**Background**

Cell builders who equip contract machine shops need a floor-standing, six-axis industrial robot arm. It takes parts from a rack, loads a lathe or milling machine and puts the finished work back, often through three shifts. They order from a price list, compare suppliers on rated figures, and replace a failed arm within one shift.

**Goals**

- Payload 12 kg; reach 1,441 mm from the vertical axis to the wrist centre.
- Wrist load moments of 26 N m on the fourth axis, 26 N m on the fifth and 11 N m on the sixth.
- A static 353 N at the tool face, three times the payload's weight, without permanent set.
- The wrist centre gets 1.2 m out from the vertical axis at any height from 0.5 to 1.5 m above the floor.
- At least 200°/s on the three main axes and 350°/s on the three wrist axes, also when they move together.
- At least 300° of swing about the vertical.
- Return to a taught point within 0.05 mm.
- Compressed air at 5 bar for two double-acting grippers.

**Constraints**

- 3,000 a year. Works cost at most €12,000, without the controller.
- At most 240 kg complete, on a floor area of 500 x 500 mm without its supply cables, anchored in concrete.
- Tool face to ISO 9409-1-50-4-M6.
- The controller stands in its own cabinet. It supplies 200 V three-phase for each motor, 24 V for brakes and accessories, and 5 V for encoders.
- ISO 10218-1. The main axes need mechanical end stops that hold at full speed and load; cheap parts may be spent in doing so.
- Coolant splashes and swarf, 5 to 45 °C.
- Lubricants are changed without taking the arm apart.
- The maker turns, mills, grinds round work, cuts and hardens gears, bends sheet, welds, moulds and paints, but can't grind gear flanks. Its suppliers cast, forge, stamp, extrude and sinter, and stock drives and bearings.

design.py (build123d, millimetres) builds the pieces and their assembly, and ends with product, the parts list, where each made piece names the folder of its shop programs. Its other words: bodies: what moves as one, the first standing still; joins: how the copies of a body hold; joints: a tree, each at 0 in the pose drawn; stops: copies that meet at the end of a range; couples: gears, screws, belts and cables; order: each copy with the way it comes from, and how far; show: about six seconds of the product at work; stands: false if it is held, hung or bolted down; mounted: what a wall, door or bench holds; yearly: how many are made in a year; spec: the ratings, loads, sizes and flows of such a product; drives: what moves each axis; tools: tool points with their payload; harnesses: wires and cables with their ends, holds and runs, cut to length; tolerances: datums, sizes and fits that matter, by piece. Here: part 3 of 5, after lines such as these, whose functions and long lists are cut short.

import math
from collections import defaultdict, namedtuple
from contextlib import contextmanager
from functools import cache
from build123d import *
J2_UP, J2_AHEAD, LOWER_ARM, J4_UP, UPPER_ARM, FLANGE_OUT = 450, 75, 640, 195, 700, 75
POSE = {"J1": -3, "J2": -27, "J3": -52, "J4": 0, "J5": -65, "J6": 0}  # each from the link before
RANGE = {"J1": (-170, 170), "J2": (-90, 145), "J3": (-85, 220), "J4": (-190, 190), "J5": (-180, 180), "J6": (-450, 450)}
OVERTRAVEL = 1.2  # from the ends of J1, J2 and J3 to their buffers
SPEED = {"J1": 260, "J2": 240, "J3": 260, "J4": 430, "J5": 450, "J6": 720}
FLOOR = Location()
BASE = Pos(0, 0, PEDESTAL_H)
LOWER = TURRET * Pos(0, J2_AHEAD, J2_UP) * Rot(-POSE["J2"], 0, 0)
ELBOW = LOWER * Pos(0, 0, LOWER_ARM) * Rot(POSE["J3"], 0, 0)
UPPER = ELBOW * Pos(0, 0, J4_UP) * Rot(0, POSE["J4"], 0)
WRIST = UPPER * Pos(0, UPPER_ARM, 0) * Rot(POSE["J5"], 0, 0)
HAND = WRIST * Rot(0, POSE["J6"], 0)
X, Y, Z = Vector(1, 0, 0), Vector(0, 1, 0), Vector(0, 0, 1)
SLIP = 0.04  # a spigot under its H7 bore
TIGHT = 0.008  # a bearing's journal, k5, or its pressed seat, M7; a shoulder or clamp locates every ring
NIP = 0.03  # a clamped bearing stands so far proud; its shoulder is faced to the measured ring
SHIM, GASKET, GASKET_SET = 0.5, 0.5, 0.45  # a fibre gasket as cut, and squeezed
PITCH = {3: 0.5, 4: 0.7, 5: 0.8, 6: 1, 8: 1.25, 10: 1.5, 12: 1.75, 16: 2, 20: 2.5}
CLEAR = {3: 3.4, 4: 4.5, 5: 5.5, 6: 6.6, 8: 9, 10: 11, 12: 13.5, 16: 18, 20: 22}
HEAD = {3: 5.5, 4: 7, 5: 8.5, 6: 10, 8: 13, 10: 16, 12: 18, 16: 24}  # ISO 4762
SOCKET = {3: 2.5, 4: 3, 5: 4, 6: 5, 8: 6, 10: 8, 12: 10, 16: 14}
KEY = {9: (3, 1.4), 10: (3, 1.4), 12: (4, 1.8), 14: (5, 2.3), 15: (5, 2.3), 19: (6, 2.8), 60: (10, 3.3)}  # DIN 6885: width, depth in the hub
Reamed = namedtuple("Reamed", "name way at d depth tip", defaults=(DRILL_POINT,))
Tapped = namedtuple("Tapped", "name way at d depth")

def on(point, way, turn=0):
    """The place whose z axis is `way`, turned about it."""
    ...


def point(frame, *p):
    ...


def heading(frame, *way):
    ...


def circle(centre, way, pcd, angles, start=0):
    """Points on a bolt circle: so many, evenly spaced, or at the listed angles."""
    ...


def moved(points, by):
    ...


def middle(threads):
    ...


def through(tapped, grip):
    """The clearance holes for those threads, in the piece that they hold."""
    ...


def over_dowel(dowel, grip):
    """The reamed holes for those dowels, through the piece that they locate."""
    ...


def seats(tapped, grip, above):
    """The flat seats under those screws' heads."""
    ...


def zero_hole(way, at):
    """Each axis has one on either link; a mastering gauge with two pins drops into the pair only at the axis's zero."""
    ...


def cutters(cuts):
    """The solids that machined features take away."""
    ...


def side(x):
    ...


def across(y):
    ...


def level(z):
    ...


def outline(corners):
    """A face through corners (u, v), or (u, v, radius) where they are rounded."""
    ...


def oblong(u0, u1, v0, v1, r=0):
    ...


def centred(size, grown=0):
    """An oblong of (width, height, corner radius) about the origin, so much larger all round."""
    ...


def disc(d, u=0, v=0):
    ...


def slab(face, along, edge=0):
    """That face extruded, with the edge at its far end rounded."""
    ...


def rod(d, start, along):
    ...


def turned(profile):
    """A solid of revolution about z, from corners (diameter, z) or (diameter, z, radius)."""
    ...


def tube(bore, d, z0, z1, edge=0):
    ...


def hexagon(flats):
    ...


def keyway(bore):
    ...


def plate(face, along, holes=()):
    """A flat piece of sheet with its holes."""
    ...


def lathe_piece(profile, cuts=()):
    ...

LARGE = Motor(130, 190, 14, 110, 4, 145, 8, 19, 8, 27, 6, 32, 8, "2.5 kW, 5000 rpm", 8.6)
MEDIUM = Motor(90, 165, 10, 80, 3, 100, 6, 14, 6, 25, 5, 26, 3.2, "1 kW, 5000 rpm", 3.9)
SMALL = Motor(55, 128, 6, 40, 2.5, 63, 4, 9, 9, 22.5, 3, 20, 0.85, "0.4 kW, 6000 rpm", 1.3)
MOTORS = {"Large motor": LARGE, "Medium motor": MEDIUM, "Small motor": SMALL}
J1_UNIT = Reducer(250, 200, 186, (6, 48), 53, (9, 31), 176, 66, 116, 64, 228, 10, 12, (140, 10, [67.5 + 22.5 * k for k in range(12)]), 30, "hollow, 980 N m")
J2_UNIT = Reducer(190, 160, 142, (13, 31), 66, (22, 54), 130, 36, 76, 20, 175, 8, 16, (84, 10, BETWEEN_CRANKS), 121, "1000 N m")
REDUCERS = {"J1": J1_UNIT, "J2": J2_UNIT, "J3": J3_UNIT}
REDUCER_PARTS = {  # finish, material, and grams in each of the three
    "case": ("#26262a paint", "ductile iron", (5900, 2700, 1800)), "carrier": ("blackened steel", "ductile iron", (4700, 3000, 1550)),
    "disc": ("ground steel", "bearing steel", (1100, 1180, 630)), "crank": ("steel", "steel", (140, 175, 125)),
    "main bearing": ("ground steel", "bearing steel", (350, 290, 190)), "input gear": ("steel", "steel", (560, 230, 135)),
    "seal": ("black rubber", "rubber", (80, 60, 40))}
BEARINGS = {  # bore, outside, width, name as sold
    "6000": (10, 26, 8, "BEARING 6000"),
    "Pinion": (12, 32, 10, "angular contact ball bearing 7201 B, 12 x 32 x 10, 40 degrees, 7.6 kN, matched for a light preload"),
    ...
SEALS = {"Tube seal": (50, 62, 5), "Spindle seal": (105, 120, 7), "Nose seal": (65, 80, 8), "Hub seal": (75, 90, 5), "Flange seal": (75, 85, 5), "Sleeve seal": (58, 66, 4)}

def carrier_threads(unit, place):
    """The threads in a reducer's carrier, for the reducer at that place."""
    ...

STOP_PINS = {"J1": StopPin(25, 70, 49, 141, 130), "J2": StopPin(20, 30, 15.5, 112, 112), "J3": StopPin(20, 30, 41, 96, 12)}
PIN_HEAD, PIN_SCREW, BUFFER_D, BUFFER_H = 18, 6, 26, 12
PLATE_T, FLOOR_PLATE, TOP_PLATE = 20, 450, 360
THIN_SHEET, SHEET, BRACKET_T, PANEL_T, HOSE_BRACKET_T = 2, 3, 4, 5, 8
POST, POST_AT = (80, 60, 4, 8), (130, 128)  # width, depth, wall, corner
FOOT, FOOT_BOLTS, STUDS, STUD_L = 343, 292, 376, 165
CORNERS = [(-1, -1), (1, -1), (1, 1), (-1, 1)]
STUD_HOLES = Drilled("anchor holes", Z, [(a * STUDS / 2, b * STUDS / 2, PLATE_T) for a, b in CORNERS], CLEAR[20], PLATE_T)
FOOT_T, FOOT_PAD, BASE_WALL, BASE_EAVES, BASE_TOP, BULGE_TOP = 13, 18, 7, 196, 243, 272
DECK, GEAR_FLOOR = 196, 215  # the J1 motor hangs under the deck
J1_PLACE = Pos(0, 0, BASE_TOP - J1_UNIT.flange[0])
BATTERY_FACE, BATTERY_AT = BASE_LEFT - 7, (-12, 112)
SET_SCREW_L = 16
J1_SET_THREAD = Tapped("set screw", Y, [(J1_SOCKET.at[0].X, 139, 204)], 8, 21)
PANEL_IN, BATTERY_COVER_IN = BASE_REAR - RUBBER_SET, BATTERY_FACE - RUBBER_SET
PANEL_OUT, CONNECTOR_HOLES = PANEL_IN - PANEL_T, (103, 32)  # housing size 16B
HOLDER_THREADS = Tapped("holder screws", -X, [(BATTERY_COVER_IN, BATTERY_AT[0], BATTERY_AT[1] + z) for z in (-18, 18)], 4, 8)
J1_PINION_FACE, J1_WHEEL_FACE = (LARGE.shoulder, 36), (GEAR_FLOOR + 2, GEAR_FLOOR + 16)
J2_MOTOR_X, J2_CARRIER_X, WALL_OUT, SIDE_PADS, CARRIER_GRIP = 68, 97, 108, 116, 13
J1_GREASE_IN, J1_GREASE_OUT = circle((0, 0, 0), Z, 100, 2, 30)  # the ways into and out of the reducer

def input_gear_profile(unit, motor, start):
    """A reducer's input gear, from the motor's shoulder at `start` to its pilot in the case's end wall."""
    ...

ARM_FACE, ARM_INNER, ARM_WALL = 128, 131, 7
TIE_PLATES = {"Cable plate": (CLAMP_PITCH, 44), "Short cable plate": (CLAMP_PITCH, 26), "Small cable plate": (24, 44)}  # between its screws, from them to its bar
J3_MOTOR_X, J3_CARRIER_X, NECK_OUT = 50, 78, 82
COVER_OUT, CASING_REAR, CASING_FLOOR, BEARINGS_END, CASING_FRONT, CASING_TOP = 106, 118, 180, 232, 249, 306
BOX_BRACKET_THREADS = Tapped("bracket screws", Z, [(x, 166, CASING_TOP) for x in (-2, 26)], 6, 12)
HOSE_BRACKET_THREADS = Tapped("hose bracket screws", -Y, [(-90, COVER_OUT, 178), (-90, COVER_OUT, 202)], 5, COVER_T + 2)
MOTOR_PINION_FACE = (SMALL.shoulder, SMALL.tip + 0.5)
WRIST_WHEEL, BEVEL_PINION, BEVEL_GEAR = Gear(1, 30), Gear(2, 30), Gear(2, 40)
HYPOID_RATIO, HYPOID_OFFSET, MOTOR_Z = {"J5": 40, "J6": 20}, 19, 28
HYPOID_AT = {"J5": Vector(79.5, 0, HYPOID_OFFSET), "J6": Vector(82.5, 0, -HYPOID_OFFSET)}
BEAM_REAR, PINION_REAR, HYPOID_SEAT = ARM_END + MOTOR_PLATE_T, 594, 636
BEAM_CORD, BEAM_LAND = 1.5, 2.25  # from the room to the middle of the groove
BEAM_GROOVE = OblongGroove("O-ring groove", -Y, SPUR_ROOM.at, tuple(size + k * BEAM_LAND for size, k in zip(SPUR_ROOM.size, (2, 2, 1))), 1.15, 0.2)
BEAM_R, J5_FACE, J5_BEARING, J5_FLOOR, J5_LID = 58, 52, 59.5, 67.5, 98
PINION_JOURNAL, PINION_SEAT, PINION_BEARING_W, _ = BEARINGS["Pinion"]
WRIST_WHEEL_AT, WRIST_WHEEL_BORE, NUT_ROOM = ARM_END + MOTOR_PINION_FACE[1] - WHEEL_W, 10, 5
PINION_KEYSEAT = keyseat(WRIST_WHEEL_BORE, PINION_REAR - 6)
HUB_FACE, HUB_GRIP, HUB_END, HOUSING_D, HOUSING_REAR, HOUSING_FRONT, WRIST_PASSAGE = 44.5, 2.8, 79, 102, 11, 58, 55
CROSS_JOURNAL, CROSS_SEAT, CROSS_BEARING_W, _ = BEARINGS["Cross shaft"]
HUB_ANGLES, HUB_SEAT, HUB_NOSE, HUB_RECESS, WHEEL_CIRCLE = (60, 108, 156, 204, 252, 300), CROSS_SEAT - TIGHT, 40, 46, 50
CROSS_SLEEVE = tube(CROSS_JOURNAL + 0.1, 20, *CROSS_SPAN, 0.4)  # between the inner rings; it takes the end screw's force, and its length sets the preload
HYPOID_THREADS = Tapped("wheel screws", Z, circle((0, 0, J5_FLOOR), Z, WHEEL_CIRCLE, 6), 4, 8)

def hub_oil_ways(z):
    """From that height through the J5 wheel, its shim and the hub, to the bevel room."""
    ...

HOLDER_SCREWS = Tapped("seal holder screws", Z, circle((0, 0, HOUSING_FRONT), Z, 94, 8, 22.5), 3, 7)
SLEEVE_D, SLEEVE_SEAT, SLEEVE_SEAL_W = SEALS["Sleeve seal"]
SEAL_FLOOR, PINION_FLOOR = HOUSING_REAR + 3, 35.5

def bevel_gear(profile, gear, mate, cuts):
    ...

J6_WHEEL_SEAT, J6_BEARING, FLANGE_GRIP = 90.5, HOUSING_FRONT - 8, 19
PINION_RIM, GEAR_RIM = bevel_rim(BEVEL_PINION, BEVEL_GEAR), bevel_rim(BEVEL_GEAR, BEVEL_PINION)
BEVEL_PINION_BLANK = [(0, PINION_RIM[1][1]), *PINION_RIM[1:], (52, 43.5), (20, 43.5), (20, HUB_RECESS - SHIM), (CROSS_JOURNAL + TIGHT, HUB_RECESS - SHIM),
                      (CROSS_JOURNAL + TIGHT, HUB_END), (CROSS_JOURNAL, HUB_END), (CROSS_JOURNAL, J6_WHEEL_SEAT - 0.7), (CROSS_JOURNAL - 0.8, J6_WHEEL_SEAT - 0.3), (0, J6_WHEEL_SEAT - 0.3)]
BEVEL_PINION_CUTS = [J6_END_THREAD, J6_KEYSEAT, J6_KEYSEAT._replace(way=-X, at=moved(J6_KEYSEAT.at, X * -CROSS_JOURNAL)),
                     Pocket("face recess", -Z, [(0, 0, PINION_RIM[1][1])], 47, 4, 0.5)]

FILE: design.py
# The flange's sleeve centres the bevel gear, lines the passage, and runs in a lip seal behind the gear. The gear's face is bedded in anaerobic sealant.
BEVEL_GEAR_BLANK = [(SLEEVE_D, GEAR_RIM[0][1] + 0.5), (SLEEVE_D + 1, GEAR_RIM[0][1]), *GEAR_RIM, (75.5, 34), (75.5, J6_BEARING), (SLEEVE_D + 0.8, J6_BEARING), (SLEEVE_D, J6_BEARING - 0.4)]
BEVEL_THREADS = Tapped("gear screws", Z, circle((0, 0, J6_BEARING), Z, 64, 8), 3, 7.5)
ADAPTER_THREADS = Tapped("tool screws", Z, circle((0, 0, FLANGE_OUT), Z, 80, 8, 22.5), 4, 9.5)
FLANGE_DOWEL = Reamed("dowel hole", Z, circle((0, 0, FLANGE_OUT), Z, 80, [0]), 4, 5.5)
FLANGE = [(WRIST_PASSAGE, SEAL_FLOOR + 0.5), (SLEEVE_D - 1, SEAL_FLOOR + 0.5), (SLEEVE_D - TIGHT, SEAL_FLOOR + 1.7), (SLEEVE_D - TIGHT, J6_BEARING), (69.2, J6_BEARING), (70 + TIGHT, J6_BEARING + 0.4),
          (70 + TIGHT, HOUSING_FRONT - NIP), (74, HOUSING_FRONT - NIP), (75, HOUSING_FRONT + 1), (75, 67),
          (88 - SLIP, 67), (88 - SLIP, FLANGE_OUT - 0.5), (87, FLANGE_OUT), (WRIST_PASSAGE + 1, FLANGE_OUT), (WRIST_PASSAGE, FLANGE_OUT - 0.5)]

FLANGE_CUTS = [seats(BEVEL_THREADS, FLANGE_GRIP, 7), through(BEVEL_THREADS, FLANGE_GRIP), ADAPTER_THREADS, FLANGE_DOWEL]
FLANGE_ZERO, HOLDER_ZERO = zero_hole(-X, (-44, 0, FLANGE_OUT - 4)), zero_hole(-X, (-HOUSING_D / 2, 0, HOUSING_FRONT + 4))
SEAL_HOLDER = [(81, HOUSING_FRONT), (HOUSING_D, HOUSING_FRONT), (HOUSING_D, 65.5), (HOUSING_D - 1, 66), (86, 66), (85, 65.2), (85, 61), (81, 61)]
SEAL_HOLDER_CUTS = [seats(HOLDER_SCREWS, 4.5, 4), through(HOLDER_SCREWS, 4.5)]


def make_bevel_pinion():
    return bevel_gear(BEVEL_PINION_BLANK, BEVEL_PINION, BEVEL_GEAR, BEVEL_PINION_CUTS)


def make_bevel_gear():
    return bevel_gear(BEVEL_GEAR_BLANK, BEVEL_GEAR, BEVEL_PINION, [BEVEL_THREADS])


def make_tool_flange():
    return lathe_piece(FLANGE, [*FLANGE_CUTS, FLANGE_ZERO])


def make_seal_holder():
    return lathe_piece(SEAL_HOLDER, [*SEAL_HOLDER_CUTS, HOLDER_ZERO])


def make_cross_shaft_sleeve():
    return lathe_piece(CROSS_SLEEVE)


# ---------------------------------------------------------------- the integrator's pieces

ADAPTER_GRIP, NECK_END, TOOL_FACE, TOOL_GRIP, TOOL_BORE, PLATE_SPIGOT, SPIGOT_L = 9, 128, 140, 7, 24, 30, 6
TOOL_THREADS = Tapped("plate screws", Z, circle((0, 0, NECK_END), Z, 42, 8, 22.5), 4, 11)
NECK_DOWEL = FLANGE_DOWEL._replace(at=circle((0, 0, NECK_END), Z, 41, [180]))  # a spigot and a dowel in each joint bring the tool back to its place
TOOL_ADAPTER = [(TOOL_BORE, FLANGE_OUT), (TOOL_BORE + 6, FLANGE_OUT - 3), (WRIST_PASSAGE - 1.2, FLANGE_OUT - 3), (WRIST_PASSAGE - SLIP / 2, FLANGE_OUT - 2.4), (WRIST_PASSAGE - SLIP / 2, FLANGE_OUT), (96, FLANGE_OUT),
                (96, FLANGE_OUT + ADAPTER_GRIP), (58, FLANGE_OUT + ADAPTER_GRIP), (50, FLANGE_OUT + ADAPTER_GRIP + 4), (50, NECK_END),
                (PLATE_SPIGOT + 1, NECK_END), (PLATE_SPIGOT, NECK_END - 0.5), (PLATE_SPIGOT, NECK_END - SPIGOT_L - 0.5), (TOOL_BORE, NECK_END - SPIGOT_L - 0.5)]
TOOL_ADAPTER_CUTS = [through(ADAPTER_THREADS, ADAPTER_GRIP), TOOL_THREADS, NECK_DOWEL, over_dowel(FLANGE_DOWEL, ADAPTER_GRIP)]
TOOL_PLATE = [(TOOL_BORE, NECK_END - SPIGOT_L), (PLATE_SPIGOT - 1, NECK_END - SPIGOT_L), (PLATE_SPIGOT - SLIP / 2, NECK_END - SPIGOT_L + 0.5), (PLATE_SPIGOT - SLIP / 2, NECK_END), (61, NECK_END),
              (63, NECK_END + 1), (63, TOOL_FACE - 1), (61, TOOL_FACE), (32.5, TOOL_FACE), (31.5, TOOL_FACE - 0.5), (31.5, TOOL_FACE - 8), (TOOL_BORE, TOOL_FACE - 8)]
TOOL_PLATE_CUTS = [seats(TOOL_THREADS, TOOL_GRIP, 6), through(TOOL_THREADS, TOOL_GRIP), over_dowel(NECK_DOWEL, TOOL_FACE - NECK_END),
                   Tapped("tool threads", Z, circle((0, 0, TOOL_FACE), Z, 50, 4, 45), 6, 8), Reamed("tool dowel", Z, [(25, 0, TOOL_FACE)], 6, 7)]  # ISO 9409-1-50-4-M6
BOX, BOX_AT = (200, 120, 90), Vector(22, 88, CASING_TOP + BRACKET_T)
VALVE_AT = Vector(-52, 192, CASING_TOP + BRACKET_T)
BOX_THREADS = Tapped("box screws", -Z, moved([(x, y, 0) for x in (-84, 56) for y in (24, 50)], BOX_AT), 4, 8)
VALVE_THREADS = Tapped("valve screws", -Z, moved([(-20, y, 0) for y in (-20, 20)], VALVE_AT), 4, 8)
BOX_BRACKET = [(-72, 104, 5), (88, 104, 5), (88, 150, 5), (44, 180, 10), (-16, 180, 5), (-16, 224, 5), (-86, 224, 5), (-86, 150, 10)]
BRACKET_TIES = {"tubes": (-178, 115, 5), "lead": (-160, 70, 85), "air": (-126, 112, 85)}  # x, z, angle
HOSE_BRACKET = [(-80, 211, 4), (-116, 211, 6), (-142, 146, 20), (-200, 130, 6), (-200, 55, 30), (-220, 2, 6), (-193, -14, 6), (-135, 34, 30), (-112, 80, 30), (-104, 168, 4), (-80, 169, 4)]


def make_tool_adapter():
    return lathe_piece(TOOL_ADAPTER, TOOL_ADAPTER_CUTS)


def make_tool_plate():
    return lathe_piece(TOOL_PLATE, TOOL_PLATE_CUTS)


def make_box_bracket():
    return plate(level(CASING_TOP) * outline(BOX_BRACKET), Z * BRACKET_T, [through(t, BRACKET_T) for t in (BOX_BRACKET_THREADS, BOX_THREADS, VALVE_THREADS)])


def make_hose_bracket():
    face = outline(HOSE_BRACKET) - [Pos(x, z) * Rot(0, 0, a) * oblong(-6, 6, v - 3, v + 3, 2) for x, z, a in BRACKET_TIES.values() for v in (-7, 7)]
    return plate(across(COVER_OUT) * face, -Y * HOSE_BRACKET_T, [through(HOSE_BRACKET_THREADS, HOSE_BRACKET_T)])


# ---------------------------------------------------------------- bought pieces, drawn to their sizes

@cache
def make_screw(d, length):
    with BuildPart() as screw:
        add(turned([(0, -length), (d - 1, -length), (d, 0.5 - length), (d, 0), (HEAD[d], 0), (HEAD[d], 0.9 * d), (HEAD[d] - 0.2 * d, d), (0, d)]))
        extrude(level(d) * hexagon(SOCKET[d]), 0.55 * d, dir=-Z, mode=Mode.SUBTRACT)
    return screw.part


def make_set_screw(d, length):
    with BuildPart() as screw:
        add(turned(tube(0, d, -length, 0, 0.8)))
        extrude(hexagon(d / 2), 0.6 * d, dir=-Z, mode=Mode.SUBTRACT)
    return screw.part


def make_washer(bore, d, thickness):
    return lathe_piece(tube(bore, d, 0, thickness))


def make_dowel(d, length):
    return lathe_piece(tube(0, d, 0, length, 0.5))


def make_anchor_stud():
    return lathe_piece(tube(0, 20, -STUD_L, 0, 0.6))


def make_nut(d, flats, height):
    with BuildPart() as nut:
        extrude(hexagon(flats), height, dir=Z)
        add(turned(tube(d, 1.2 * flats, 0, height, 0.1 * flats)), mode=Mode.INTERSECT)
    return nut.part


def make_screw_plug():
    with BuildPart() as plug:
        add(turned([(0, -10), (9, -10), (10, -9.5), (10, 0), (14, 0), (14, 3), (0, 3)]))
        extrude(level(3) * hexagon(5), 5, dir=-Z, mode=Mode.SUBTRACT)
    return plug.part


def make_lifting_eye():
    with BuildPart() as eye:
        add(turned([(0, -17), (8.4, -17), (10, -16), (10, 0), (25, 0), (25, 3.6), (6, 8), (0, 8)]))
        with Locations(Location((0, 0, 22.5), (90, 0, 0))):
            Torus(17.3, 5)
    return eye.part


def make_o_ring(bore, cord):
    with BuildPart() as ring:
        Torus((bore + cord) / 2, cord / 2)
    return ring.part


def make_beam_o_ring():
    path = centred(BEAM_GROOVE.size).outer_wire()
    with BuildPart() as ring:
        sweep(Plane(path @ 0, z_dir=path % 0) * disc(BEAM_CORD), path)
    return ring.part


def o_ring_groove(bore, z, way):
    """For a 2 mm cord, squeezed by a quarter."""
    return turned(tube(bore - 0.8, bore + 4.8, *sorted((z, z + 1.5 * way))))


def make_key(width, length):
    return plate(side(0) * oblong(-width / 2, width / 2, -length / 2, length / 2, width / 2), X * width)


def fitted_key(d, z0, z1):
    width, depth = KEY[d]
    return slab(side(d / 2 - 2) * oblong(0.01 - width / 2, width / 2 - 0.01, z0, z1, width / 2 - 0.1), X * (depth + 1.8))


def race(size):
    """Where a bearing's rings part, the height of its row of balls or rollers, and its middle."""
    bore, d, width, sold = BEARINGS[size]
    return bore + (d - bore) * (0.32 if sold.startswith("BEARING") else 0.5), 0 if sold.startswith("BEARING") else width / 4, width / 2


def make_inner_ring(size):
    (bore, _, width, _), (part, row, mid) = BEARINGS[size], race(size)
    ridge = [(part, mid - row), (part + 2 * row, mid), (part, mid + row)] if row else []
    return lathe_piece([(bore, 0), (part, 0), *ridge, (part, width), (bore, width)])


def make_outer_ring(size):
    (_, d, width, _), (part, row, mid) = BEARINGS[size], race(size)
    part += 0.06
    track = [(part, mid + row), (part + 2 * row, mid), (part, mid - row)] if row else []
    return lathe_piece([*tube(part, d, 0, width, 0.3), *track])


def make_seal(shaft, d, w):
    section = [(0.22, 0), (0.93, 0), (1, 0.1), (1, 0.9), (0.93, 1), (0.72, 1), (0.72, 0.3), (0.36, 0.3), (0.36, 0.9), (0.2, 0.95), (0, 0.75), (0, 0.68), (0.2, 0.3)]
    return lathe_piece([(shaft + a * (d - shaft), b * w) for a, b in section])


def octagon(half, diagonal, r):
    cut = diagonal * math.sqrt(2) - half
    return outline([(half, -cut, r), (half, cut, r), (cut, half, r), (-cut, half, r), (-half, cut, r), (-half, -cut, r), (-cut, -half, r), (cut, -half, r)])


def sockets(motor):
    """The mouths of a motor's power and encoder sockets, each with the way out."""
    half = motor.frame / 2
    if motor is SMALL:
        return (Vector(19, 0, -motor.length), -Z), (Vector(-6, 0, -motor.length - 4), -Z)
    slant = (X + Y).normalized()
    return (Vector(half + 4, 0, -motor.flange - 26), X), (slant * (0.8 * half + 8) + Z * (0.6 * motor.cap - motor.length), slant)


def motor_inside(motor):
    """The case's bore, the rotor's diameter, and where the windings end and the brake starts."""
    return 0.84 * motor.frame, 0.48 * motor.frame, -0.58 * motor.length, -0.66 * motor.length


def make_motor_case(motor):
    half, rear, (mouth, _) = motor.frame / 2, motor.cap - motor.length, sockets(motor)[0]
    body = octagon(half, motor.pcd / 2 - HEAD[motor.screw] / 2 - 1, 4)
    with BuildPart() as case:
        extrude(oblong(-half, half, -half, half, 0.22 * half), motor.flange, dir=-Z)
        extrude(body, -rear, dir=-Z)
        add(turned(tube(0, motor.pilot - SLIP, -2, motor.pilot_h, 0.5)))
        if motor is SMALL:
            extrude(level(rear) * (body & oblong(11, half, -half, half)), motor.cap, dir=-Z)
        else:
            add(slab(side(half - 2) * oblong(-15, 15, mouth.Z - 15, mouth.Z + 15, 4), X * (mouth.X - half + 2), 1))
        add([rod(motor_inside(motor)[0], (0, 0, -motor.flange), Z * (rear + 3 + motor.flange)), rod(motor.shaft + 4.06, (0, 0, 5), Z * (rear - 5))], mode=Mode.SUBTRACT)
        add(o_ring_groove(motor.pilot + 3, 0, -1), mode=Mode.SUBTRACT)
        add([rod(CLEAR[motor.screw], p, -Z * motor.flange) for p in circle((0, 0, 0), Z, motor.pcd, 4, 45)], mode=Mode.SUBTRACT)
    return case.part


def make_motor_stator(motor):
    bore, rotor, end, _ = motor_inside(motor)
    return lathe_piece(tube(rotor + 1.4, bore, end, -motor.flange, 0.06 * motor.frame))


def make_motor_brake(motor):
    bore, _, _, start = motor_inside(motor)
    return lathe_piece(tube(motor.shaft + 7, bore, motor.cap - motor.length + 3, start, 1))


def make_motor_rotor(motor):
    (bore, drum, end, brake), d, tail = motor_inside(motor), motor.shaft + 4, motor.cap - motor.length
    profile = [(0, tail - 6), (d + 6, tail - 6), (d + 6, tail - 0.1), (d, tail - 0.1), (d, brake + 0.1), (0.85 * bore, brake + 0.1), (0.85 * bore, brake + 3), (d, brake + 3),
               (d, end + 6), (drum, end + 6), (drum, -motor.flange - 6), (d, -motor.flange - 6), (d, motor.shoulder), (motor.shaft, motor.shoulder),
               (motor.shaft, motor.tip - 0.5), (motor.shaft - 1, motor.tip), (0, motor.tip)]
    with BuildPart() as rotor:
        add(turned(profile))
        add(fitted_key(motor.shaft, motor.shoulder + 1, motor.tip - 1))
        add(cutters([Tapped("end screw", Z, [(0, 0, motor.tip)], motor.end_screw, 3 * motor.end_screw)]), mode=Mode.SUBTRACT)
    return rotor.part


def make_motor_encoder(motor):
    half, top, (mouth, way) = 0.4 * motor.frame + 2, motor.cap - motor.length, sockets(motor)[1]
    with BuildPart() as cap:
        add(slab(level(top) * octagon(half, half, 5), -Z * motor.cap, 0.2 * motor.cap))
        extrude(level(top) * octagon(half + 3, half + 2, 5), 5, dir=-Z)
        if motor is SMALL:
            split(bisect_by=side(11), keep=Keep.BOTTOM)
        add(rod(15, mouth, way * -8))
        add(rod(motor.shaft + 11 if motor is SMALL else 1.5 * half, (0, 0, top), -Z * (motor.cap - 6)), mode=Mode.SUBTRACT)
    return cap.part


MAIN_BEARING_W, MAIN_SEAL_W, PLANET_W, CRANK_D, THROW, PILOT_GROOVE, OUTLET_O_RING = 7, 7, 6, 12, 1.2, 5, 12
CASE_MOUTH = 7  # from the carrier's face, on J2 and J3


def reducer_o_ring(unit):
    return unit.pilot + 4 if unit is J1_UNIT else unit.carrier - 14


def make_reducer_case(unit):
    (f0, f1), (d0, d1), seat, pilot = unit.flange, unit.discs, unit.ring + 6, unit.pilot - SLIP
    holes = circle((0, 0, f1), Z, unit.pcd, unit.count, 180 / unit.count)
    if unit is J1_UNIT:
        outside = [(seat, 0), (pilot - 1, 0), (pilot, 0.5), (pilot, f0), (unit.d, f0), (unit.d, f1 - 9), (unit.d - 10, f1 - 5), (212, f1 - 5), (208, f1), (seat, f1)]
    else:
        end, waist = unit.length + 3, unit.pilot - (8 if unit is J2_UNIT else 4)
        outside = [(seat, CASE_MOUTH), (pilot, CASE_MOUTH), (pilot, f0), (unit.d - 2, f0), (unit.d, f0 + 1), (unit.d, f1), (pilot, f1), (pilot, f1 + 9), (waist, f1 + 11), (waist, end - 2),
                   (waist - 4, end), (unit.sun + 0.06, end), (unit.sun + 0.06, end - 2.5), (seat - 2, end - 2.5), (seat, end - 4)]
    with BuildPart() as case:
        add(turned([*outside, (seat, d1), (unit.ring, d1), (unit.ring, d0), (seat, d0)]))
        add([rod(CLEAR[unit.screw], p, Z * (f0 - f1)) for p in holes], mode=Mode.SUBTRACT)
        if unit is J1_UNIT:
            add([rod(HEAD[unit.screw] + 1, p, -Z * 17) for p in holes], mode=Mode.SUBTRACT)
            add(o_ring_groove(reducer_o_ring(unit), f0, 1), mode=Mode.SUBTRACT)
            add(rod(3, (0, -unit.d / 2, f0 + 22), Y * 5), mode=Mode.SUBTRACT)  # the zero hole, under the turret's pointer
        else:
            add(turned(tube(unit.pilot - 3, unit.pilot, f1 + PILOT_GROOVE - 1.4, f1 + PILOT_GROOVE + 1.4)), mode=Mode.SUBTRACT)
            add([rod(12, p, -Z * 2.5) for p in circle((0, 0, end), Z, unit.hollow + 4, 3, 60)], mode=Mode.SUBTRACT)  # the grease passes through
    return case.part


def posts(unit, z, play=0):
    return [rod(0.15 * unit.ring + play, p, Z * (unit.discs[1] - unit.discs[0])) for p in circle((0, 0, z), Z, 0.68 * unit.ring, 3, 60)]


def make_reducer_carrier(unit):
    (d0, d1), seat, start = unit.discs, unit.carrier - 8, 1 if unit is J1_UNIT else 0
    low, high = d0 - MAIN_BEARING_W - 0.03, d1 + MAIN_BEARING_W + 0.03
    with BuildPart() as carrier:
        add(turned([(unit.hollow, start), (unit.carrier - SLIP, start), (unit.carrier - SLIP, low), (seat, low), (seat, d0), (unit.hollow, d0)]))
        add(posts(unit, d0))
        add(turned([(unit.hollow, d1), (seat, d1), (seat, high), (unit.carrier - SLIP, high), (unit.carrier - SLIP, unit.length), (unit.hollow, unit.length)]))
        add([rod(CRANK_D, p, Z * (d1 - d0 + 12)) for p in circle((0, 0, d0 - 6), Z, unit.crank, 3)], mode=Mode.SUBTRACT)
        threads = carrier_threads(unit, Location())
        add([rod(threads.d, p, threads.way * -(threads.depth + 2)) for p in threads.at], mode=Mode.SUBTRACT)
        if unit is J1_UNIT:
            add([rod(12, J1_GREASE_IN, Z * d0), rod(8, J1_GREASE_OUT + Z * d1, Z * unit.length), Pos(J1_GREASE_OUT) * o_ring_groove(OUTLET_O_RING, unit.length, -1)], mode=Mode.SUBTRACT)
        else:
            add(o_ring_groove(reducer_o_ring(unit), 0, 1), mode=Mode.SUBTRACT)
    return carrier.part


def disc_width(unit):
    return (unit.discs[1] - unit.discs[0] - PLANET_W) / 2 - 0.5


def make_reducer_disc(unit):
    """A cycloidal disc of 39 lobes; the ring's pins aren't drawn."""
    lobes, r = 39, unit.ring / 2 - 2 * THROW - 0.2
    rim = [Vector(r + THROW * math.cos(k * math.pi / 2), 0).rotate(Axis.Z, 90 * k / lobes) for k in range(4 * lobes)]
    with BuildPart() as disc:
        extrude(Face(Wire([Edge.make_spline(rim, periodic=True)])), disc_width(unit), dir=Z)
        add([rod(unit.sun + 6, (0, 0, 0), Z * 20), *(rod(CRANK_D + 6, p, Z * 20) for p in circle((0, 0, 0), Z, unit.crank, 3))], mode=Mode.SUBTRACT)
        add(posts(unit, 0, 2 * THROW + 1), mode=Mode.SUBTRACT)
        if unit is J1_UNIT:
            add([rod(12, p, Z * 20) for p in (J1_GREASE_IN, J1_GREASE_OUT)], mode=Mode.SUBTRACT)
    return disc.part


def make_reducer_crank(unit):
    """A crankshaft with its two eccentrics and, between them, its spur wheel."""
    (d0, d1), w = unit.discs, disc_width(unit) + 0.5
    with BuildPart() as crank:
        add(rod(CRANK_D, (0, 0, d0 - 6), Z * (d1 - d0 + 12)))
        add([rod(CRANK_D + 6, (THROW, 0, d0), Z * w), rod(CRANK_D + 6, (-THROW, 0, d1), -Z * w)])
        add(rod(unit.crank - unit.sun - 0.6, (0, 0, d0 + w), Z * PLANET_W))
    return crank.part


def make_reducer_bearing(unit):
    return lathe_piece(tube(unit.carrier - 7.94, unit.ring + 6, 0, MAIN_BEARING_W, 0.4))


def make_reducer_seal(unit):
    """The lip seal in the mouth of the case, outside the main bearing; it runs on the carrier, with its lip toward the grease."""
    return make_seal(unit.carrier - SLIP, unit.ring + 6, MAIN_SEAL_W)


def input_start(unit):
    return J2_MOTOR_X + LARGE.shoulder - J2_CARRIER_X if unit is J2_UNIT else J3_MOTOR_X + MEDIUM.shoulder - J3_CARRIER_X


def make_reducer_input(unit):
    with BuildPart() as gear:
        if unit is J1_UNIT:
            foot, (low, high), top = GEAR_FLOOR - 10 - J1_PLACE.position.Z, (z - J1_PLACE.position.Z for z in J1_WHEEL_FACE), unit.discs[1]
            add(turned([(52, foot), (59, foot), (60 + 2 * TIGHT, foot + 0.5), (60 + 2 * TIGHT, high), (unit.sun, high), (unit.sun, top), (unit.hollow - 0.06, top), (unit.hollow - 0.06, top + 9.9), (52, top + 9.9)]))
            add(fitted_key(60, low - 1, high - 0.5))
        else:
            motor, start = LARGE if unit is J2_UNIT else MEDIUM, input_start(unit)
            add(turned(input_gear_profile(unit, motor, start)))
            extrude(level(start) * keyway(motor.shaft), motor.tip - motor.shoulder, dir=Z, mode=Mode.SUBTRACT)
    return gear.part


def make_hypoid_pinion():
    """From its threaded tail: the wheel's seat, the journal, the collar that takes the thrust, and the teeth."""
    journal, seat, start, nose = PINION_JOURNAL + TIGHT, WRIST_WHEEL_BORE - TIGHT, WRIST_WHEEL_AT + NUT_ROOM + 2, UPPER_ARM - 25
    threads = [(11.8 - 0.16 * k - 2.4 * (k % 4 > 1), nose - 14 + k) for k in range(14)]
    with BuildPart() as pinion:
        add(turned([(0, WRIST_WHEEL_AT), (7, WRIST_WHEEL_AT), (8, WRIST_WHEEL_AT + 0.5), (8, start), (seat, start), (seat, PINION_REAR + 0.5), (journal - 1, PINION_REAR + 0.5), (journal, PINION_REAR + 1),
                    (journal, HYPOID_SEAT), (17, HYPOID_SEAT), (17, HYPOID_SEAT + 8), (12, HYPOID_SEAT + 13), (11, nose - 15), *threads, (8, nose), (0, nose)]))
        add(cutters([PINION_KEYSEAT]), mode=Mode.SUBTRACT)
    return pinion.part


def hypoid_wheel(profile, crown, way, keyed=False, cuts=()):
    """A hypoid wheel with 40 slanting teeth at height `crown`, which point `way`."""
    groove = Pos(37, 0, crown) * Rot(0, 0, 28 * way) * slab(side(-10) * outline([(-2.4, 1.2 * way), (-0.7, -1.6 * way), (0.7, -1.6 * way), (2.4, 1.2 * way)]), X * 19)
    with BuildPart() as wheel:
        add(lathe_piece(profile, cuts))
        with PolarLocations(0, 40):
            add(groove, mode=Mode.SUBTRACT)
        if keyed:
            add([slab(on((0, 0, HUB_END), Z, turn) * keyway(CROSS_JOURNAL), Z * 20) for turn in (0, 180)], mode=Mode.SUBTRACT)
    return wheel.part


def make_j5_hypoid_wheel():
    crown = HYPOID_AT["J5"].X - 6.2
    profile = [(HUB_NOSE, J5_FLOOR + SHIM), (76, J5_FLOOR + SHIM), (76, J5_FLOOR + 2.5), (86, J5_FLOOR + 2.5), (86, crown), (62, crown + 0.8), (60, J5_FLOOR + 4), (HUB_NOSE, J5_FLOOR + 4)]
    return hypoid_wheel(profile, crown, 1, cuts=[through(HYPOID_THREADS, 4), hub_oil_ways(J5_FLOOR + 4)])


PULLER_THREADS = Tapped("puller threads", Z, circle((0, 0, J5_LID - 2), Z, 40, 2, 90), 4, 5.3)


def make_j6_hypoid_wheel():
    crown, back = HYPOID_AT["J6"].X + 6.2, J5_LID - 2
    profile = [(CROSS_JOURNAL, HUB_END + SHIM), (22, HUB_END + SHIM), (28, HUB_END + 1.5), (30, crown + 2), (60, crown + 2), (62, crown - 0.8), (86, crown), (86, back), (23, back),
               (23, J6_WHEEL_SEAT), (CROSS_JOURNAL, J6_WHEEL_SEAT)]
    return hypoid_wheel(profile, crown, -1, keyed=True, cuts=[PULLER_THREADS])


COLLAR, HOOD_L, PEGS, GLAND_L, GLANDS = 26, 74, 28, 24, (-19, 19)
UNION_IN, UNION_OUT = 12, 35


def make_panel_connector():
    with BuildPart() as housing:
        extrude(oblong(-58, 58, -22.5, 22.5, 4), 5, dir=Z)
        extrude(oblong(-46.5, 46.5, -21.5, 21.5, 4), COLLAR, dir=Z)
        extrude(level(-14) * oblong(-42, 42, -17, 17, 3), COLLAR + 26, dir=Z)
        add([rod(CLEAR[4], (a * CONNECTOR_HOLES[0] / 2, b * CONNECTOR_HOLES[1] / 2, 0), Z * 5) for a, b in CORNERS], mode=Mode.SUBTRACT)
        for a, b in CORNERS:  # the locking levers, shut over the hood's pegs
            lever = outline([(a * 19, 8, 4), (a * 44, 8, 3), (a * 44, COLLAR + 4, 6), (a * 37, COLLAR + 16, 6), (a * 19, COLLAR + 16, 6)])
            extrude(across(b * 23) * lever, 2, dir=Y * b)
            add(rod(8, (a * PEGS, b * 21, 14), Y * b * 6))
        add([rod(11, (x, -28, COLLAR + 7), Y * 56) - rod(12, (x, -20, COLLAR + 7), Y * 40) for x in (-PEGS, PEGS)], mode=Mode.SUBTRACT)
    return housing.part


def make_connector_hood():
    end = COLLAR + HOOD_L
    with BuildPart() as hood:
        loft([level(z) * oblong(-w, w, -h, h, 4) for z, w, h in ((COLLAR, 47, 22), (COLLAR + 14, 47, 22), (end, 39, 20))], ruled=True)
        add([rod(11, (x, -28, COLLAR + 7), Y * 56) for x in (-PEGS, PEGS)])
        for x in GLANDS:
            extrude(Pos(x, 0, end) * hexagon(28), 7, dir=Z)
            add(Pos(x, 0, end) * turned(tube(0, 26, 0, GLAND_L, 3)))
        extrude(level(COLLAR) * oblong(-42, 42, -17, 17, 3), 12, dir=Z, mode=Mode.SUBTRACT)
        extrude(level(COLLAR) * oblong(-36, 36, -16, 16, 3), HOOD_L - 4, dir=Z, mode=Mode.SUBTRACT)
    return hood.part


def make_air_union():
    with BuildPart() as union:
        add(turned([(4, -UNION_IN), (10, -UNION_IN), (10, 0), (14, 0), (14, 30), (11, 30), (11, 33), (15, 33), (15, UNION_OUT), (4, UNION_OUT)]))
        extrude(hexagon(17) - Face(Wire.make_circle(2)), 16, dir=Z)
    return union.part


CELL_D, CELL_L, CELL_PLACES = 26.2, 50, (-44.2, -17.2, 17.2, 44.2)
HOLDER_AT, HOLDER_H = on((BATTERY_COVER_IN, *BATTERY_AT), X), 29
HOLDER_HOLES = [point(HOLDER_AT.inverse(), p) for p in HOLDER_THREADS.at]


def make_battery_holder():
    r = CELL_D / 2
    with BuildPart() as holder:
        extrude(oblong(-58.5, 58.5, -28, 28, 3), HOLDER_H, dir=Z)
        for x in CELL_PLACES:
            extrude(across(-CELL_L / 2) * outline([(x - r, 0), (x + r, 0), (x + r, CELL_D, r), (x - r, CELL_D, r)]), CELL_L, dir=Y, mode=Mode.SUBTRACT)
        add([rod(4, p, Z * 8) for p in HOLDER_HOLES], mode=Mode.SUBTRACT)
    return holder.part


SADDLE_H, SADDLE_OFF = 6, 14


def make_tie_saddle():
    with BuildPart() as saddle:
        extrude(oblong(-SADDLE_OFF - 11, 6, -6, 6, 2), 2, dir=Z)
        extrude(side(-SADDLE_OFF) * (oblong(-6, 6, 0, SADDLE_H) - oblong(-3, 3, 2, 4)), 4, both=True)
        add(rod(CLEAR[4], (0, 0, 0), Z * 2), mode=Mode.SUBTRACT)
    return saddle.part


def make_cell():
    return lathe_piece([(0, 0), (CELL_D, 0), (CELL_D, CELL_L - 1.5), (7, CELL_L - 1.5), (7, CELL_L), (0, CELL_L)])


TERMINALS = (-30, 20, 15, 52)  # the strip in the box
BOX_GLAND, BOX_OUTLET = Vector(0, -BOX[1] / 2 - 26, 52), Vector(-BOX[0] / 2 - 16, 44, 30)


def make_junction_box():
    w, d, h = BOX[0] / 2, BOX[1] / 2, BOX[2]
    with BuildPart() as box:
        add(slab(oblong(-w, w, -d, d, 6), Z * h, 3))
        extrude(level(3) * oblong(3 - w, w - 3, 3 - d, d - 3, 14), h - 6, dir=Z, mode=Mode.SUBTRACT)
        extrude(level(13) * (oblong(-w - 1, w + 1, -d - 1, d + 1) - oblong(0.8 - w, w - 0.8, 0.8 - d, d - 0.8, 5)), 1, dir=Z, mode=Mode.SUBTRACT)
        add([rod(6, (a * (w - 6), b * (d - 6), 0), Z * 2) for a, b in CORNERS], mode=Mode.SUBTRACT)
        add([rod(10, p - BOX_AT, Z * 11) for p in BOX_THREADS.at])
        add([rod(4, p - BOX_AT, Z * 9) for p in BOX_THREADS.at], mode=Mode.SUBTRACT)
        add(on(BOX_GLAND, Y) * turned(tube(0, 22, 0, 27, 3)))
        extrude(on(BOX_GLAND + Y * 20, Y) * hexagon(26), 6, dir=Y)
        add(on(BOX_OUTLET, X) * turned(tube(0, 14, 0, 17, 2)))
        add([rod(3.6, BOX_GLAND, Y * 32), rod(4, BOX_OUTLET, X * 22)], mode=Mode.SUBTRACT)
        extrude(level(3) * oblong(*TERMINALS), 56, dir=Z)
    return box.part


VALVE_PORTS = [Vector(-34, y, z) for y in (-14, 14) for z in (72, 88)]
VALVE_INLET, VALVE_SOCKET = Vector(-34, 14, 24), Vector(-34, -14, 24)


def make_valve_block():
    with BuildPart() as block:
        extrude(oblong(-26, 26, -30, 30, 2), 36, dir=Z)
        add([slab(level(36) * oblong(-22, 22, y - 12, y + 12, 2), Z * 62, 1.5) for y in (-14, 14)])
        add([rod(12, p, X * 14) for p in (*VALVE_PORTS, VALVE_INLET, VALVE_SOCKET)])
        add([rod(4, p - VALVE_AT, Z * 9) for p in VALVE_THREADS.at], mode=Mode.SUBTRACT)
    return block.part


# ---------------------------------------------------------------- the list of pieces

YELLOW, BLACK, WHITE = "#f2c400 paint", "#26262a paint", "#ecebe6 paint"
# The aluminium castings are A356-T6, heat-treated at the foundry
# Cut and milled pieces have their edges broken by 0.5 mm wherever a hand can reach; they are drawn sharp
ALU, STEEL, GEAR_STEEL, SHAFT_STEEL, BAR_ALU = "aluminium A356", "mild steel S235", "case-hardening steel 16MnCr5", "alloy steel 42CrMo4", "aluminium 6061-T6"
MADE = [
    (STEEL, WHITE, ["Floor plate", "Top plate", "Post", "Hatch"]),
    ("cast iron", BLACK, ["Base"]),
    (ALU, YELLOW, ["Turret", "Shoulder guard", "Lower arm", "Elbow casing", "Elbow guard", "Upper arm"]),
    (ALU, BLACK, ["Gear cover", "Wrist beam", "Wrist housing"]),
    (STEEL, BLACK, ["Connector panel", "Battery cover", "Cable plate", "Short cable plate", "Small cable plate", "Box bracket"]),
    (STEEL, "zinc steel", ["J4 clamp ring", "J5 clamp ring", "Scissor keeper"]),
    ("steel C45", "blackened steel", ["Bearing retainer"]),
    ("structural steel S355", BLACK, ["J1 stop pin", "J3 stop pin"]),
    ("structural steel S355", YELLOW, ["Crush tube", "J2 dog", "J3 dog"]),
    (SHAFT_STEEL, BLACK, ["J1 dog"]),
    (BAR_ALU, BLACK, ["Motor plate", "Wrist lid", "Hose bracket"]),
    (STEEL, "steel", ["Pinion shim", "J5 wheel shim"]),
    ("card", "#3a3d3a card", ["Cover gasket", "Lid gasket"]),
    (BAR_ALU, "#1c1c1f anodised", ["Seal holder", "Tool adapter", "Tool plate"]),
    (GEAR_STEEL, "steel", ["J1 pinion", "J1 centre wheel", "J4 output gear", "J4 scissor ring", "J4 first shaft", "J4 second shaft", "J4 wheel", "Motor pinion", "Wrist wheel", "Bevel pinion", "Bevel gear"]),
    (SHAFT_STEEL, "blackened steel", ["J4 spindle", "J5 hub", "Tool flange", "Cable tube", "J4 spacer", "J4 sleeve", "Pinion spacer", "Pinion sleeve", "Cross shaft sleeve", "J2 stop pin"]),
    ("spring steel", "steel", ["Scissor spring"]),
    ("acetal (POM)", "#b8b6b0 plastic", ["Guide ring", "Boot bush"]),
    ("rubber NBR", "black rubber", ["Stop buffer", "Cable boot", "Panel gasket", "Battery gasket"]),
    ("ABS", "#f2c400 plastic", ["Upper arm cover"])]
PIECES = {name: {"folder": name.lower().replace(" ", "_"), "material": material, "finish": finish} for material, finish, names in MADE for name in names}


def buy(name, sold_as, finish, material=None, grams=None, threads=()):
    PIECES[name] = {"bought": sold_as, "finish": finish} | ({"material": material, "grams": round(grams, 1)} if material else {}) | ({"threads": list(threads)} if threads else {})


def thread(d, start, along, male=False):
    return {"male": male, "d": d, "pitch": PITCH[d], "from": Vector(start), "to": Vector(start) + along}


for name, motor in MOTORS.items():
    sold_as, grams = f"AC servo motor {motor.frame} frame, 200 V, {motor.torque} N m, {motor.rating}, IP67, with 24 V brake and absolute encoder", 1000 * motor.kg
    buy(f"{name} case", sold_as, "#151517 paint", "aluminium", 0.22 * grams)
    buy(f"{name} stator", sold_as, "copper", "electrical steel", 0.42 * grams)
    buy(f"{name} rotor", sold_as, "steel", "steel", 0.2 * grams, [thread(motor.end_screw, (0, 0, motor.tip), Z * -3 * motor.end_screw)])
    buy(f"{name} brake", sold_as, "zinc steel", "steel", 0.13 * grams)
    buy(f"{name} encoder", sold_as, "#b01c28 plastic", "PBT", 0.03 * grams)
for k, (axis, unit) in enumerate(REDUCERS.items()):
    sold_as, bolts = f"two-stage cycloidal reducer {unit.d} mm, ratio {unit.ratio}, {unit.rating}, sealed, with its output lip seal fitted", carrier_threads(unit, Location())
    for part, (finish, material, grams) in REDUCER_PARTS.items():
        buy(f"{axis} reducer {part}", sold_as, finish, material, grams[k], [thread(bolts.d, p, bolts.way * -(bolts.depth + 2)) for p in bolts.at if part == "carrier"])
for size, (bore, outside, width, sold_as) in BEARINGS.items():
    for ring, share in (("inner", 0.43), ("outer", 0.57)):
        buy(f"{size} bearing {ring} ring", sold_as, "ground steel", None if size.isdigit() else "bearing steel", share * 0.005 * (outside ** 2 - bore ** 2) * width)

for name, (bore, outside, width) in SEALS.items():
    buy(name, f"rotary shaft seal {bore} x {outside} x {width}, type A, nbr", "black rubber", "rubber", 0.0017 * (outside ** 2 - bore ** 2) * width)
for axis, ratio in HYPOID_RATIO.items():
    buy(f"{axis} hypoid pinion", f"hypoid reducer set 86 mm, ratio {ratio}, lapped pair", "ground steel", "hardened steel", 100, [thread(8, (0, 0, WRIST_WHEEL_AT + NUT_ROOM + 2), Z * -(NUT_ROOM + 2), True)])
    buy(f"{axis} hypoid wheel", f"hypoid reducer set 86 mm, ratio {ratio}, lapped pair", "ground steel", "hardened steel", 170)
WASHERS = {"Washer M20": (21, 37, 3), "Washer M16": (17, 30, 3), "Washer M6": (6.4, 12, 1.6), "End washer M6": (6.4, 25, 3), "End washer M5": (5.3, 22, 2), "End washer M3": (3.2, 12, 1)}
for name, (bore, outside, width) in WASHERS.items():
    if name.startswith("End"):
        buy(name, f"shaft end washer {name.split()[-1]}, {outside} x {width}, zinc steel", "zinc steel", "steel", 0.0062 * (outside ** 2 - bore ** 2) * width)
    else:
        buy(name, f"ISO7089 {name.split()[-1]}", "blackened steel" if bore < 10 else "zinc steel")
# The carrier and wrist screws are tightened to 40 kN (M10), 25 kN (M8) and 10 kN (M5); these washers spread that to 250 MPa at most on the T6 castings.
HARD_WASHERS = {10: (10.5, 18, 1.6), 8: (8.4, 15, 1.6), 5: (5.3, 10, 1)}
for d, (bore, outside, width) in HARD_WASHERS.items():
    buy(f"Hard washer M{d}", f"hardened washer M{d}, {outside} x {width}, steel 300 HV, ISO {7089 if outside == 2 * d else 7092}", "blackened steel", "steel", 0.0062 * (outside ** 2 - bore ** 2) * width)
buy("Anchor stud", f"ROD M20x{STUD_L}", "#c9a24a zinc steel")  # yellow-chromated; it goes on, bonded, into the concrete
buy("Anchor nut", "ISO4032 M20", "#c9a24a zinc steel")
buy("Dowel 5x16", "ISO2338 5x16", "steel")
buy("Dowel 4x24", "ISO2338 4x24", "steel")
buy("Dowel 4x10", "ISO2338 4x10", "steel")
buy("Dowel 8x24", "ISO2338 8x24", "steel")
buy("Dowel 12x40", "hardened dowel pin 12 m6 x 40, steel, ISO 8734", "ground steel", "steel", 35)
buy("Set screw", f"ISO4026 M{J1_SET_THREAD.d}x{SET_SCREW_L}", "blackened steel")
buy("Beam O-ring", f"O-ring 93 x {BEAM_CORD}, NBR 70, as it lies in an oblong groove", "black rubber", "rubber NBR", 0.7)
buy("Pinion nut", "ISO4035 M8", "steel")  # fitted with threadlocker
buy("Shim ring", "shim ring 15 x 21 x 0.5, steel, DIN 988", "steel", "steel", 0.7)
buy("Key 3x10", "feather key 3 x 3 x 10, round ends", "steel", "steel", 0.7)
buy("Key 4x10", "feather key 4 x 4 x 10, round ends", "steel", "steel", 1.2)
buy("Key 5x10", "feather key 5 x 5 x 10, round ends", "steel", "steel", 1.8)
buy("Screw plug", "collared screw plug M10 x 1.5 with sealing ring", "blackened steel", "steel", 8, [thread(10, (0, 0, 0), Z * -10, True)])
buy("Lifting eye", "eye bolt DIN580 M10, 230 kg, steel C15E, zinc-plated", "zinc steel", "steel", 93, [thread(10, (0, 0, 0), Z * -17, True)])
CONNECTOR = "heavy-duty connector size 16B with three inserts, 400 V: 8 contacts of 40 A, 17 of 16 A, 42 screened of 4 A; with panel housing and latched hood"
buy("Panel connector", CONNECTOR, "#85878a paint", "aluminium", 260)
buy("Connector hood", CONNECTOR, "#85878a paint", "aluminium", 380)
buy("Air union", "push-in bulkhead union M10, 6 mm tube, 10 bar", "brass", "brass", 40, [thread(10, (0, 0, 0), Z * -UNION_IN, True)])
buy("Union nut", "ISO4035 M10", "brass")
buy("Battery holder", "battery case for 4 C cells, with spring contacts, a 0.5 A resettable fuse and a socket, 6 V", "black plastic", "PP", 60, [thread(4, p, Z * 8) for p in HOLDER_HOLES])
buy("Tie saddle", "screw-on saddle for cable ties, M4", "black plastic", "PA6", 1)
buy("Cell", "alkaline cell LR14, 1.5 V", "#b8860b paint", "steel", 68)
buy("Junction box", "junction box 200 x 120 x 90, IP65, with terminals and gland", "#cfced2 plastic", "ABS", 450, [thread(4, p - BOX_AT, Z * 9) for p in BOX_THREADS.at])
buy("Valve block", "valve block, two 5/2 solenoid valves, 24 V 1 W, 8 bar", "aluminium", "aluminium", 420, [thread(4, p - VALVE_AT, Z * 9) for p in VALVE_THREADS.at])

# ---------------------------------------------------------------- where each copy goes, in the order of assembly

PLACES, BODIES, JOINS, JOINTS, COUPLES, DRIVES, STEPS = defaultdict(list), defaultdict(list), [], [], [], [], [[]]
MOTOR_ENDS, TIE_BARS = {}, {}


def place(piece, body, *places):
    """Adds copies of a piece to a body, and gives their names."""
    names = [f"{piece}-{len(PLACES[piece]) + k + 1}" for k in range(len(places))]
    PLACES[piece] += places
    BODIES[body] += names
    return names


def step(copies, way=None, travel=60):
    """The copies come in from that way, or along a list of moves."""
    route = {"path": way} if isinstance(way, list) else {"from": way, "travel": travel}
    STEPS[-1].append({"put": copies} | (route if way and STEPS[-1] else {}))
    return copies


def put(piece, body, places, way=None, travel=60):
    return step(place(piece, body, *(places if isinstance(places, list) else [places])), way, travel)


@contextmanager
def group(name, way, travel=60):
    """What is put inside is built aside, and then comes in as one."""
    STEPS.append([])
    yield
    steps = STEPS.pop()
    STEPS[-1].append({"group": name, "steps": steps})
    step([f"@{name}"], way, travel)


def join(how, copies, other):
    JOINS.extend([copy, other[0], how] for copy in copies)


def screws(body, frame, threads, grip, length, aside=None):
    """Class 12.9 screws, fitted with threadlocker."""
    name, way = f"Screw M{threads.d}x{length}", heading(frame, threads.way)
    buy(name, f"ISO4762 M{threads.d}x{length}", "blackened steel")
    return put(name, body, [frame * on(p, threads.way) for p in moved(threads.at, threads.way * grip)], [way * (length + 2), *aside] if aside else way, length + 2)


def washered_screws(body, frame, threads, grip, length, aside=()):
    way = heading(frame, threads.way)
    put(f"Hard washer M{threads.d}", body, [frame * on(p, threads.way) for p in moved(threads.at, threads.way * grip)], [way * (length + 2), *aside])
    screws(body, frame, threads, grip + HARD_WASHERS[threads.d][2], length, aside)


def screw_in(piece, body, frame, threads, turn=0):
    return put(piece, body, [frame * on(p, threads.way, turn) for p in threads.at], heading(frame, threads.way), 20)


def dowels(piece, body, frame, holes, host):
    """Dowels, pressed to the floor of their holes."""
    join("press", put(piece, body, [frame * on(p, holes.way) for p in moved(holes.at, holes.way * -holes.depth)], heading(frame, holes.way), holes.depth + 5), [host])


def stop_pin(axis, body, frame, socket):
    at = frame * on(socket.at[0], socket.way)
    pin = put(f"{axis} stop pin", body, at, heading(at, Z), STOP_PINS[axis].sunk + 60)
    join("press", put("Stop buffer", body, at * Pos(0, 0, STOP_PINS[axis].stands - BUFFER_H), heading(at, Z), 20), pin)


def cable_plate(name, piece, body, frame, threads, turn, aside=()):
    at = frame * on(middle(threads), threads.way, turn)
    TIE_BARS[name] = put(piece, body, at, [heading(at, Z) * 15, *aside])[0], at * Pos(0, TIE_PLATES[piece][1], BRACKET_T)
    screws(body, frame, threads, BRACKET_T, 12, aside)


def saddle(name, body, frame, threads, turn):
    at = frame * on(threads.at[0], threads.way, turn)
    TIE_BARS[name] = put("Tie saddle", body, at, heading(at, Z), 15)[0], at * Pos(-SADDLE_OFF, 0, SADDLE_H) * Rot(0, 0, 90)
    screws(body, frame, threads, 2, 8)


def o_ring(bore, body, at, cord=2, height=0.75, travel=10):
    """An O-ring whose middle lies at that height over that place."""
    buy(f"O-ring {bore}x{cord}", f"ORING {bore}x{cord}", "black rubber")
    return put(f"O-ring {bore}x{cord}", body, at * Pos(0, 0, height), heading(at, Z), travel)


def bearing(size, at, housing_body, shaft_body, way, travel=40):
    outer, inner = place(f"{size} bearing outer ring", housing_body, at), place(f"{size} bearing inner ring", shaft_body, at)
    step(outer + inner, way, travel)
    return outer, inner


def hinge(name, parent, body, at):
    JOINTS.append({"name": name, "type": "hinge", "on": parent, "moves": body, "at": at.position, "axis": heading(at, Z)})
    if name in RANGE:
        JOINTS[-1]["range"] = [end - POSE[name] for end in RANGE[name]]


def couple(follows, drive, ratio, follower, driver, unit=False):
    COUPLES.append({"follows": follows, "drive": drive, "ratio": ratio, "between": [follower[0], driver[0]]} | ({"unit": True} if unit else {}))


def meshed(at, gear, mate_at, mate):
    """That place, turned so that its gear's teeth fall between its mate's."""
    def bearing_of(own, other):
        seen = (own.inverse() * other).position
        return math.degrees(math.atan2(seen.Y, seen.X))
    return at * Rot(0, 0, bearing_of(at, mate_at) + (180 + bearing_of(mate_at, at) * mate.teeth) / gear.teeth)


def servo(axis, name, body, at, rotor_at, ratio, efficiency, cap_turn=0):
    """A motor as one unit, with its rotor's hinge, its sockets and the rating of its axis."""
    motor = MOTORS[name]
    case, stator, brake = (place(f"{name} {part}", body, at) for part in ("case", "stator", "brake"))
    cap_at = at * Rot(0, 0, cap_turn)
    encoder = place(f"{name} encoder", body, cap_at)
    rotor = place(f"{name} rotor", f"{axis} rotor", rotor_at)
    step(case + stator + brake + encoder + rotor)
    hinge(f"{axis} rotor", body, f"{axis} rotor", at)
    MOTOR_ENDS[axis] = [{"on": copy[0], "at": point(frame, mouth), "out": heading(frame, way)} for copy, frame, (mouth, way) in zip((case, encoder), (at, cap_at), sockets(motor))]
    rated = motor.torque * ratio * efficiency
    DRIVES.append({"joint": axis, "by": case + rotor, "rated": round(rated), "peak": round(2.5 * rated), "speed": SPEED[axis], "brake": True})
    return rotor


def end_screw(body, at, d, z, length, washer=True):
    """The screw, with its washer, that holds a gear on the end of its shaft."""
    if washer:
        put(f"End washer M{d}", body, at * Pos(0, 0, z), heading(at, Z), 20)
    screws(body, at, Tapped("end screw", Z, [(0, 0, z)], d, 0), WASHERS[f"End washer M{d}"][2] if washer else 0, length)


def small_motor(axis, body, at, rotor_at, ratio, efficiency):
    o_ring(SMALL.pilot + 3, body, at * Rot(180, 0, 0))
    with group(f"{axis} motor", heading(at, -Z), 40):
        servo(axis, "Small motor", body, at, rotor_at, ratio, efficiency)
        pinion = put("Motor pinion", f"{axis} rotor", rotor_at, heading(at, Z), 20)
        end_screw(f"{axis} rotor", rotor_at, SMALL.end_screw, MOTOR_PINION_FACE[1], 8)
    return pinion


def reducer(axis, at, case_body, carrier_body, case_at):
    """A reducer's copies, without its input gear: the case first, then the carrier."""
    unit = REDUCERS[axis]
    d0, d1 = unit.discs
    mouth = on((0, 0, unit.flange[1]), -Z) if unit is J1_UNIT else Pos(0, 0, CASE_MOUTH)
    return [*place(f"{axis} reducer case", case_body, case_at), *place(f"{axis} reducer carrier", carrier_body, at), *place(f"{axis} reducer seal", case_body, case_at * mouth),
            *place(f"{axis} reducer main bearing", case_body, at * Pos(0, 0, d0 - MAIN_BEARING_W), at * Pos(0, 0, d1)),
            *place(f"{axis} reducer disc", carrier_body, at * Pos(THROW, 0, d0 + 0.25), at * Pos(-THROW, 0, d1 - 0.25 - disc_width(unit))),
            *place(f"{axis} reducer crank", carrier_body, *(at * Pos(p) for p in circle((0, 0, 0), Z, unit.crank, 3)))]


def teeth_ratio(wheel, pinion):
    return wheel.teeth / pinion.teeth


J4_AXIS, J5_AXIS, J6_AXIS = UPPER * on((0, 0, 0), Y), WRIST * on((0, 0, 0), X), HAND * on((0, 0, 0), Y)
hinge("J1", "base", "turret", BASE * Pos(0, 0, BASE_TOP))
hinge("J2", "turret", "lower arm", LOWER * on((ARM_FACE, 0, 0), -X))
hinge("J3", "lower arm", "elbow", ELBOW * on((ARM_FACE, 0, 0), X))
hinge("J4", "elbow", "upper arm", J4_AXIS * Pos(0, 0, BEARINGS_END))
hinge("J5", "upper arm", "wrist", J5_AXIS * Pos(0, 0, J5_BEARING))
hinge("J6", "wrist", "flange", J6_AXIS * Pos(0, 0, J6_BEARING))
STOPS = [{"joint": axis, "at": limit + sense * OVERTRAVEL - POSE[axis], "between": [f"Stop buffer-{k + 1}", dog]}
         for k, (axis, dogs) in enumerate((("J1", ["J1 dog-1"] * 2), ("J2", ["Crush tube-1", "Crush tube-2"]), ("J3", ["J3 dog-1"] * 2)))
         for limit, sense, dog in zip(RANGE[axis], (-1, 1), dogs)]


def build_pedestal():
    floor = put("Floor plate", "base", FLOOR)
    posts = put("Post", "base", [Pos(a * POST_AT[0], b * POST_AT[1], PLATE_T) for a, b in CORNERS], Z)
    top = put("Top plate", "base", BASE, Z)
    join("weld", posts, floor)  # MIG fillets all round
    join("weld", posts, top)
    put("Anchor stud", "base", [Pos(x, y, STUD_L) for x, y, _ in STUD_HOLES.at], Z, 30)
    put("Washer M20", "base", [Pos(p) for p in STUD_HOLES.at], Z, STUD_L)
    put("Anchor nut", "base", [Pos(p) for p in moved(STUD_HOLES.at, Z * 3)], Z, STUD_L)
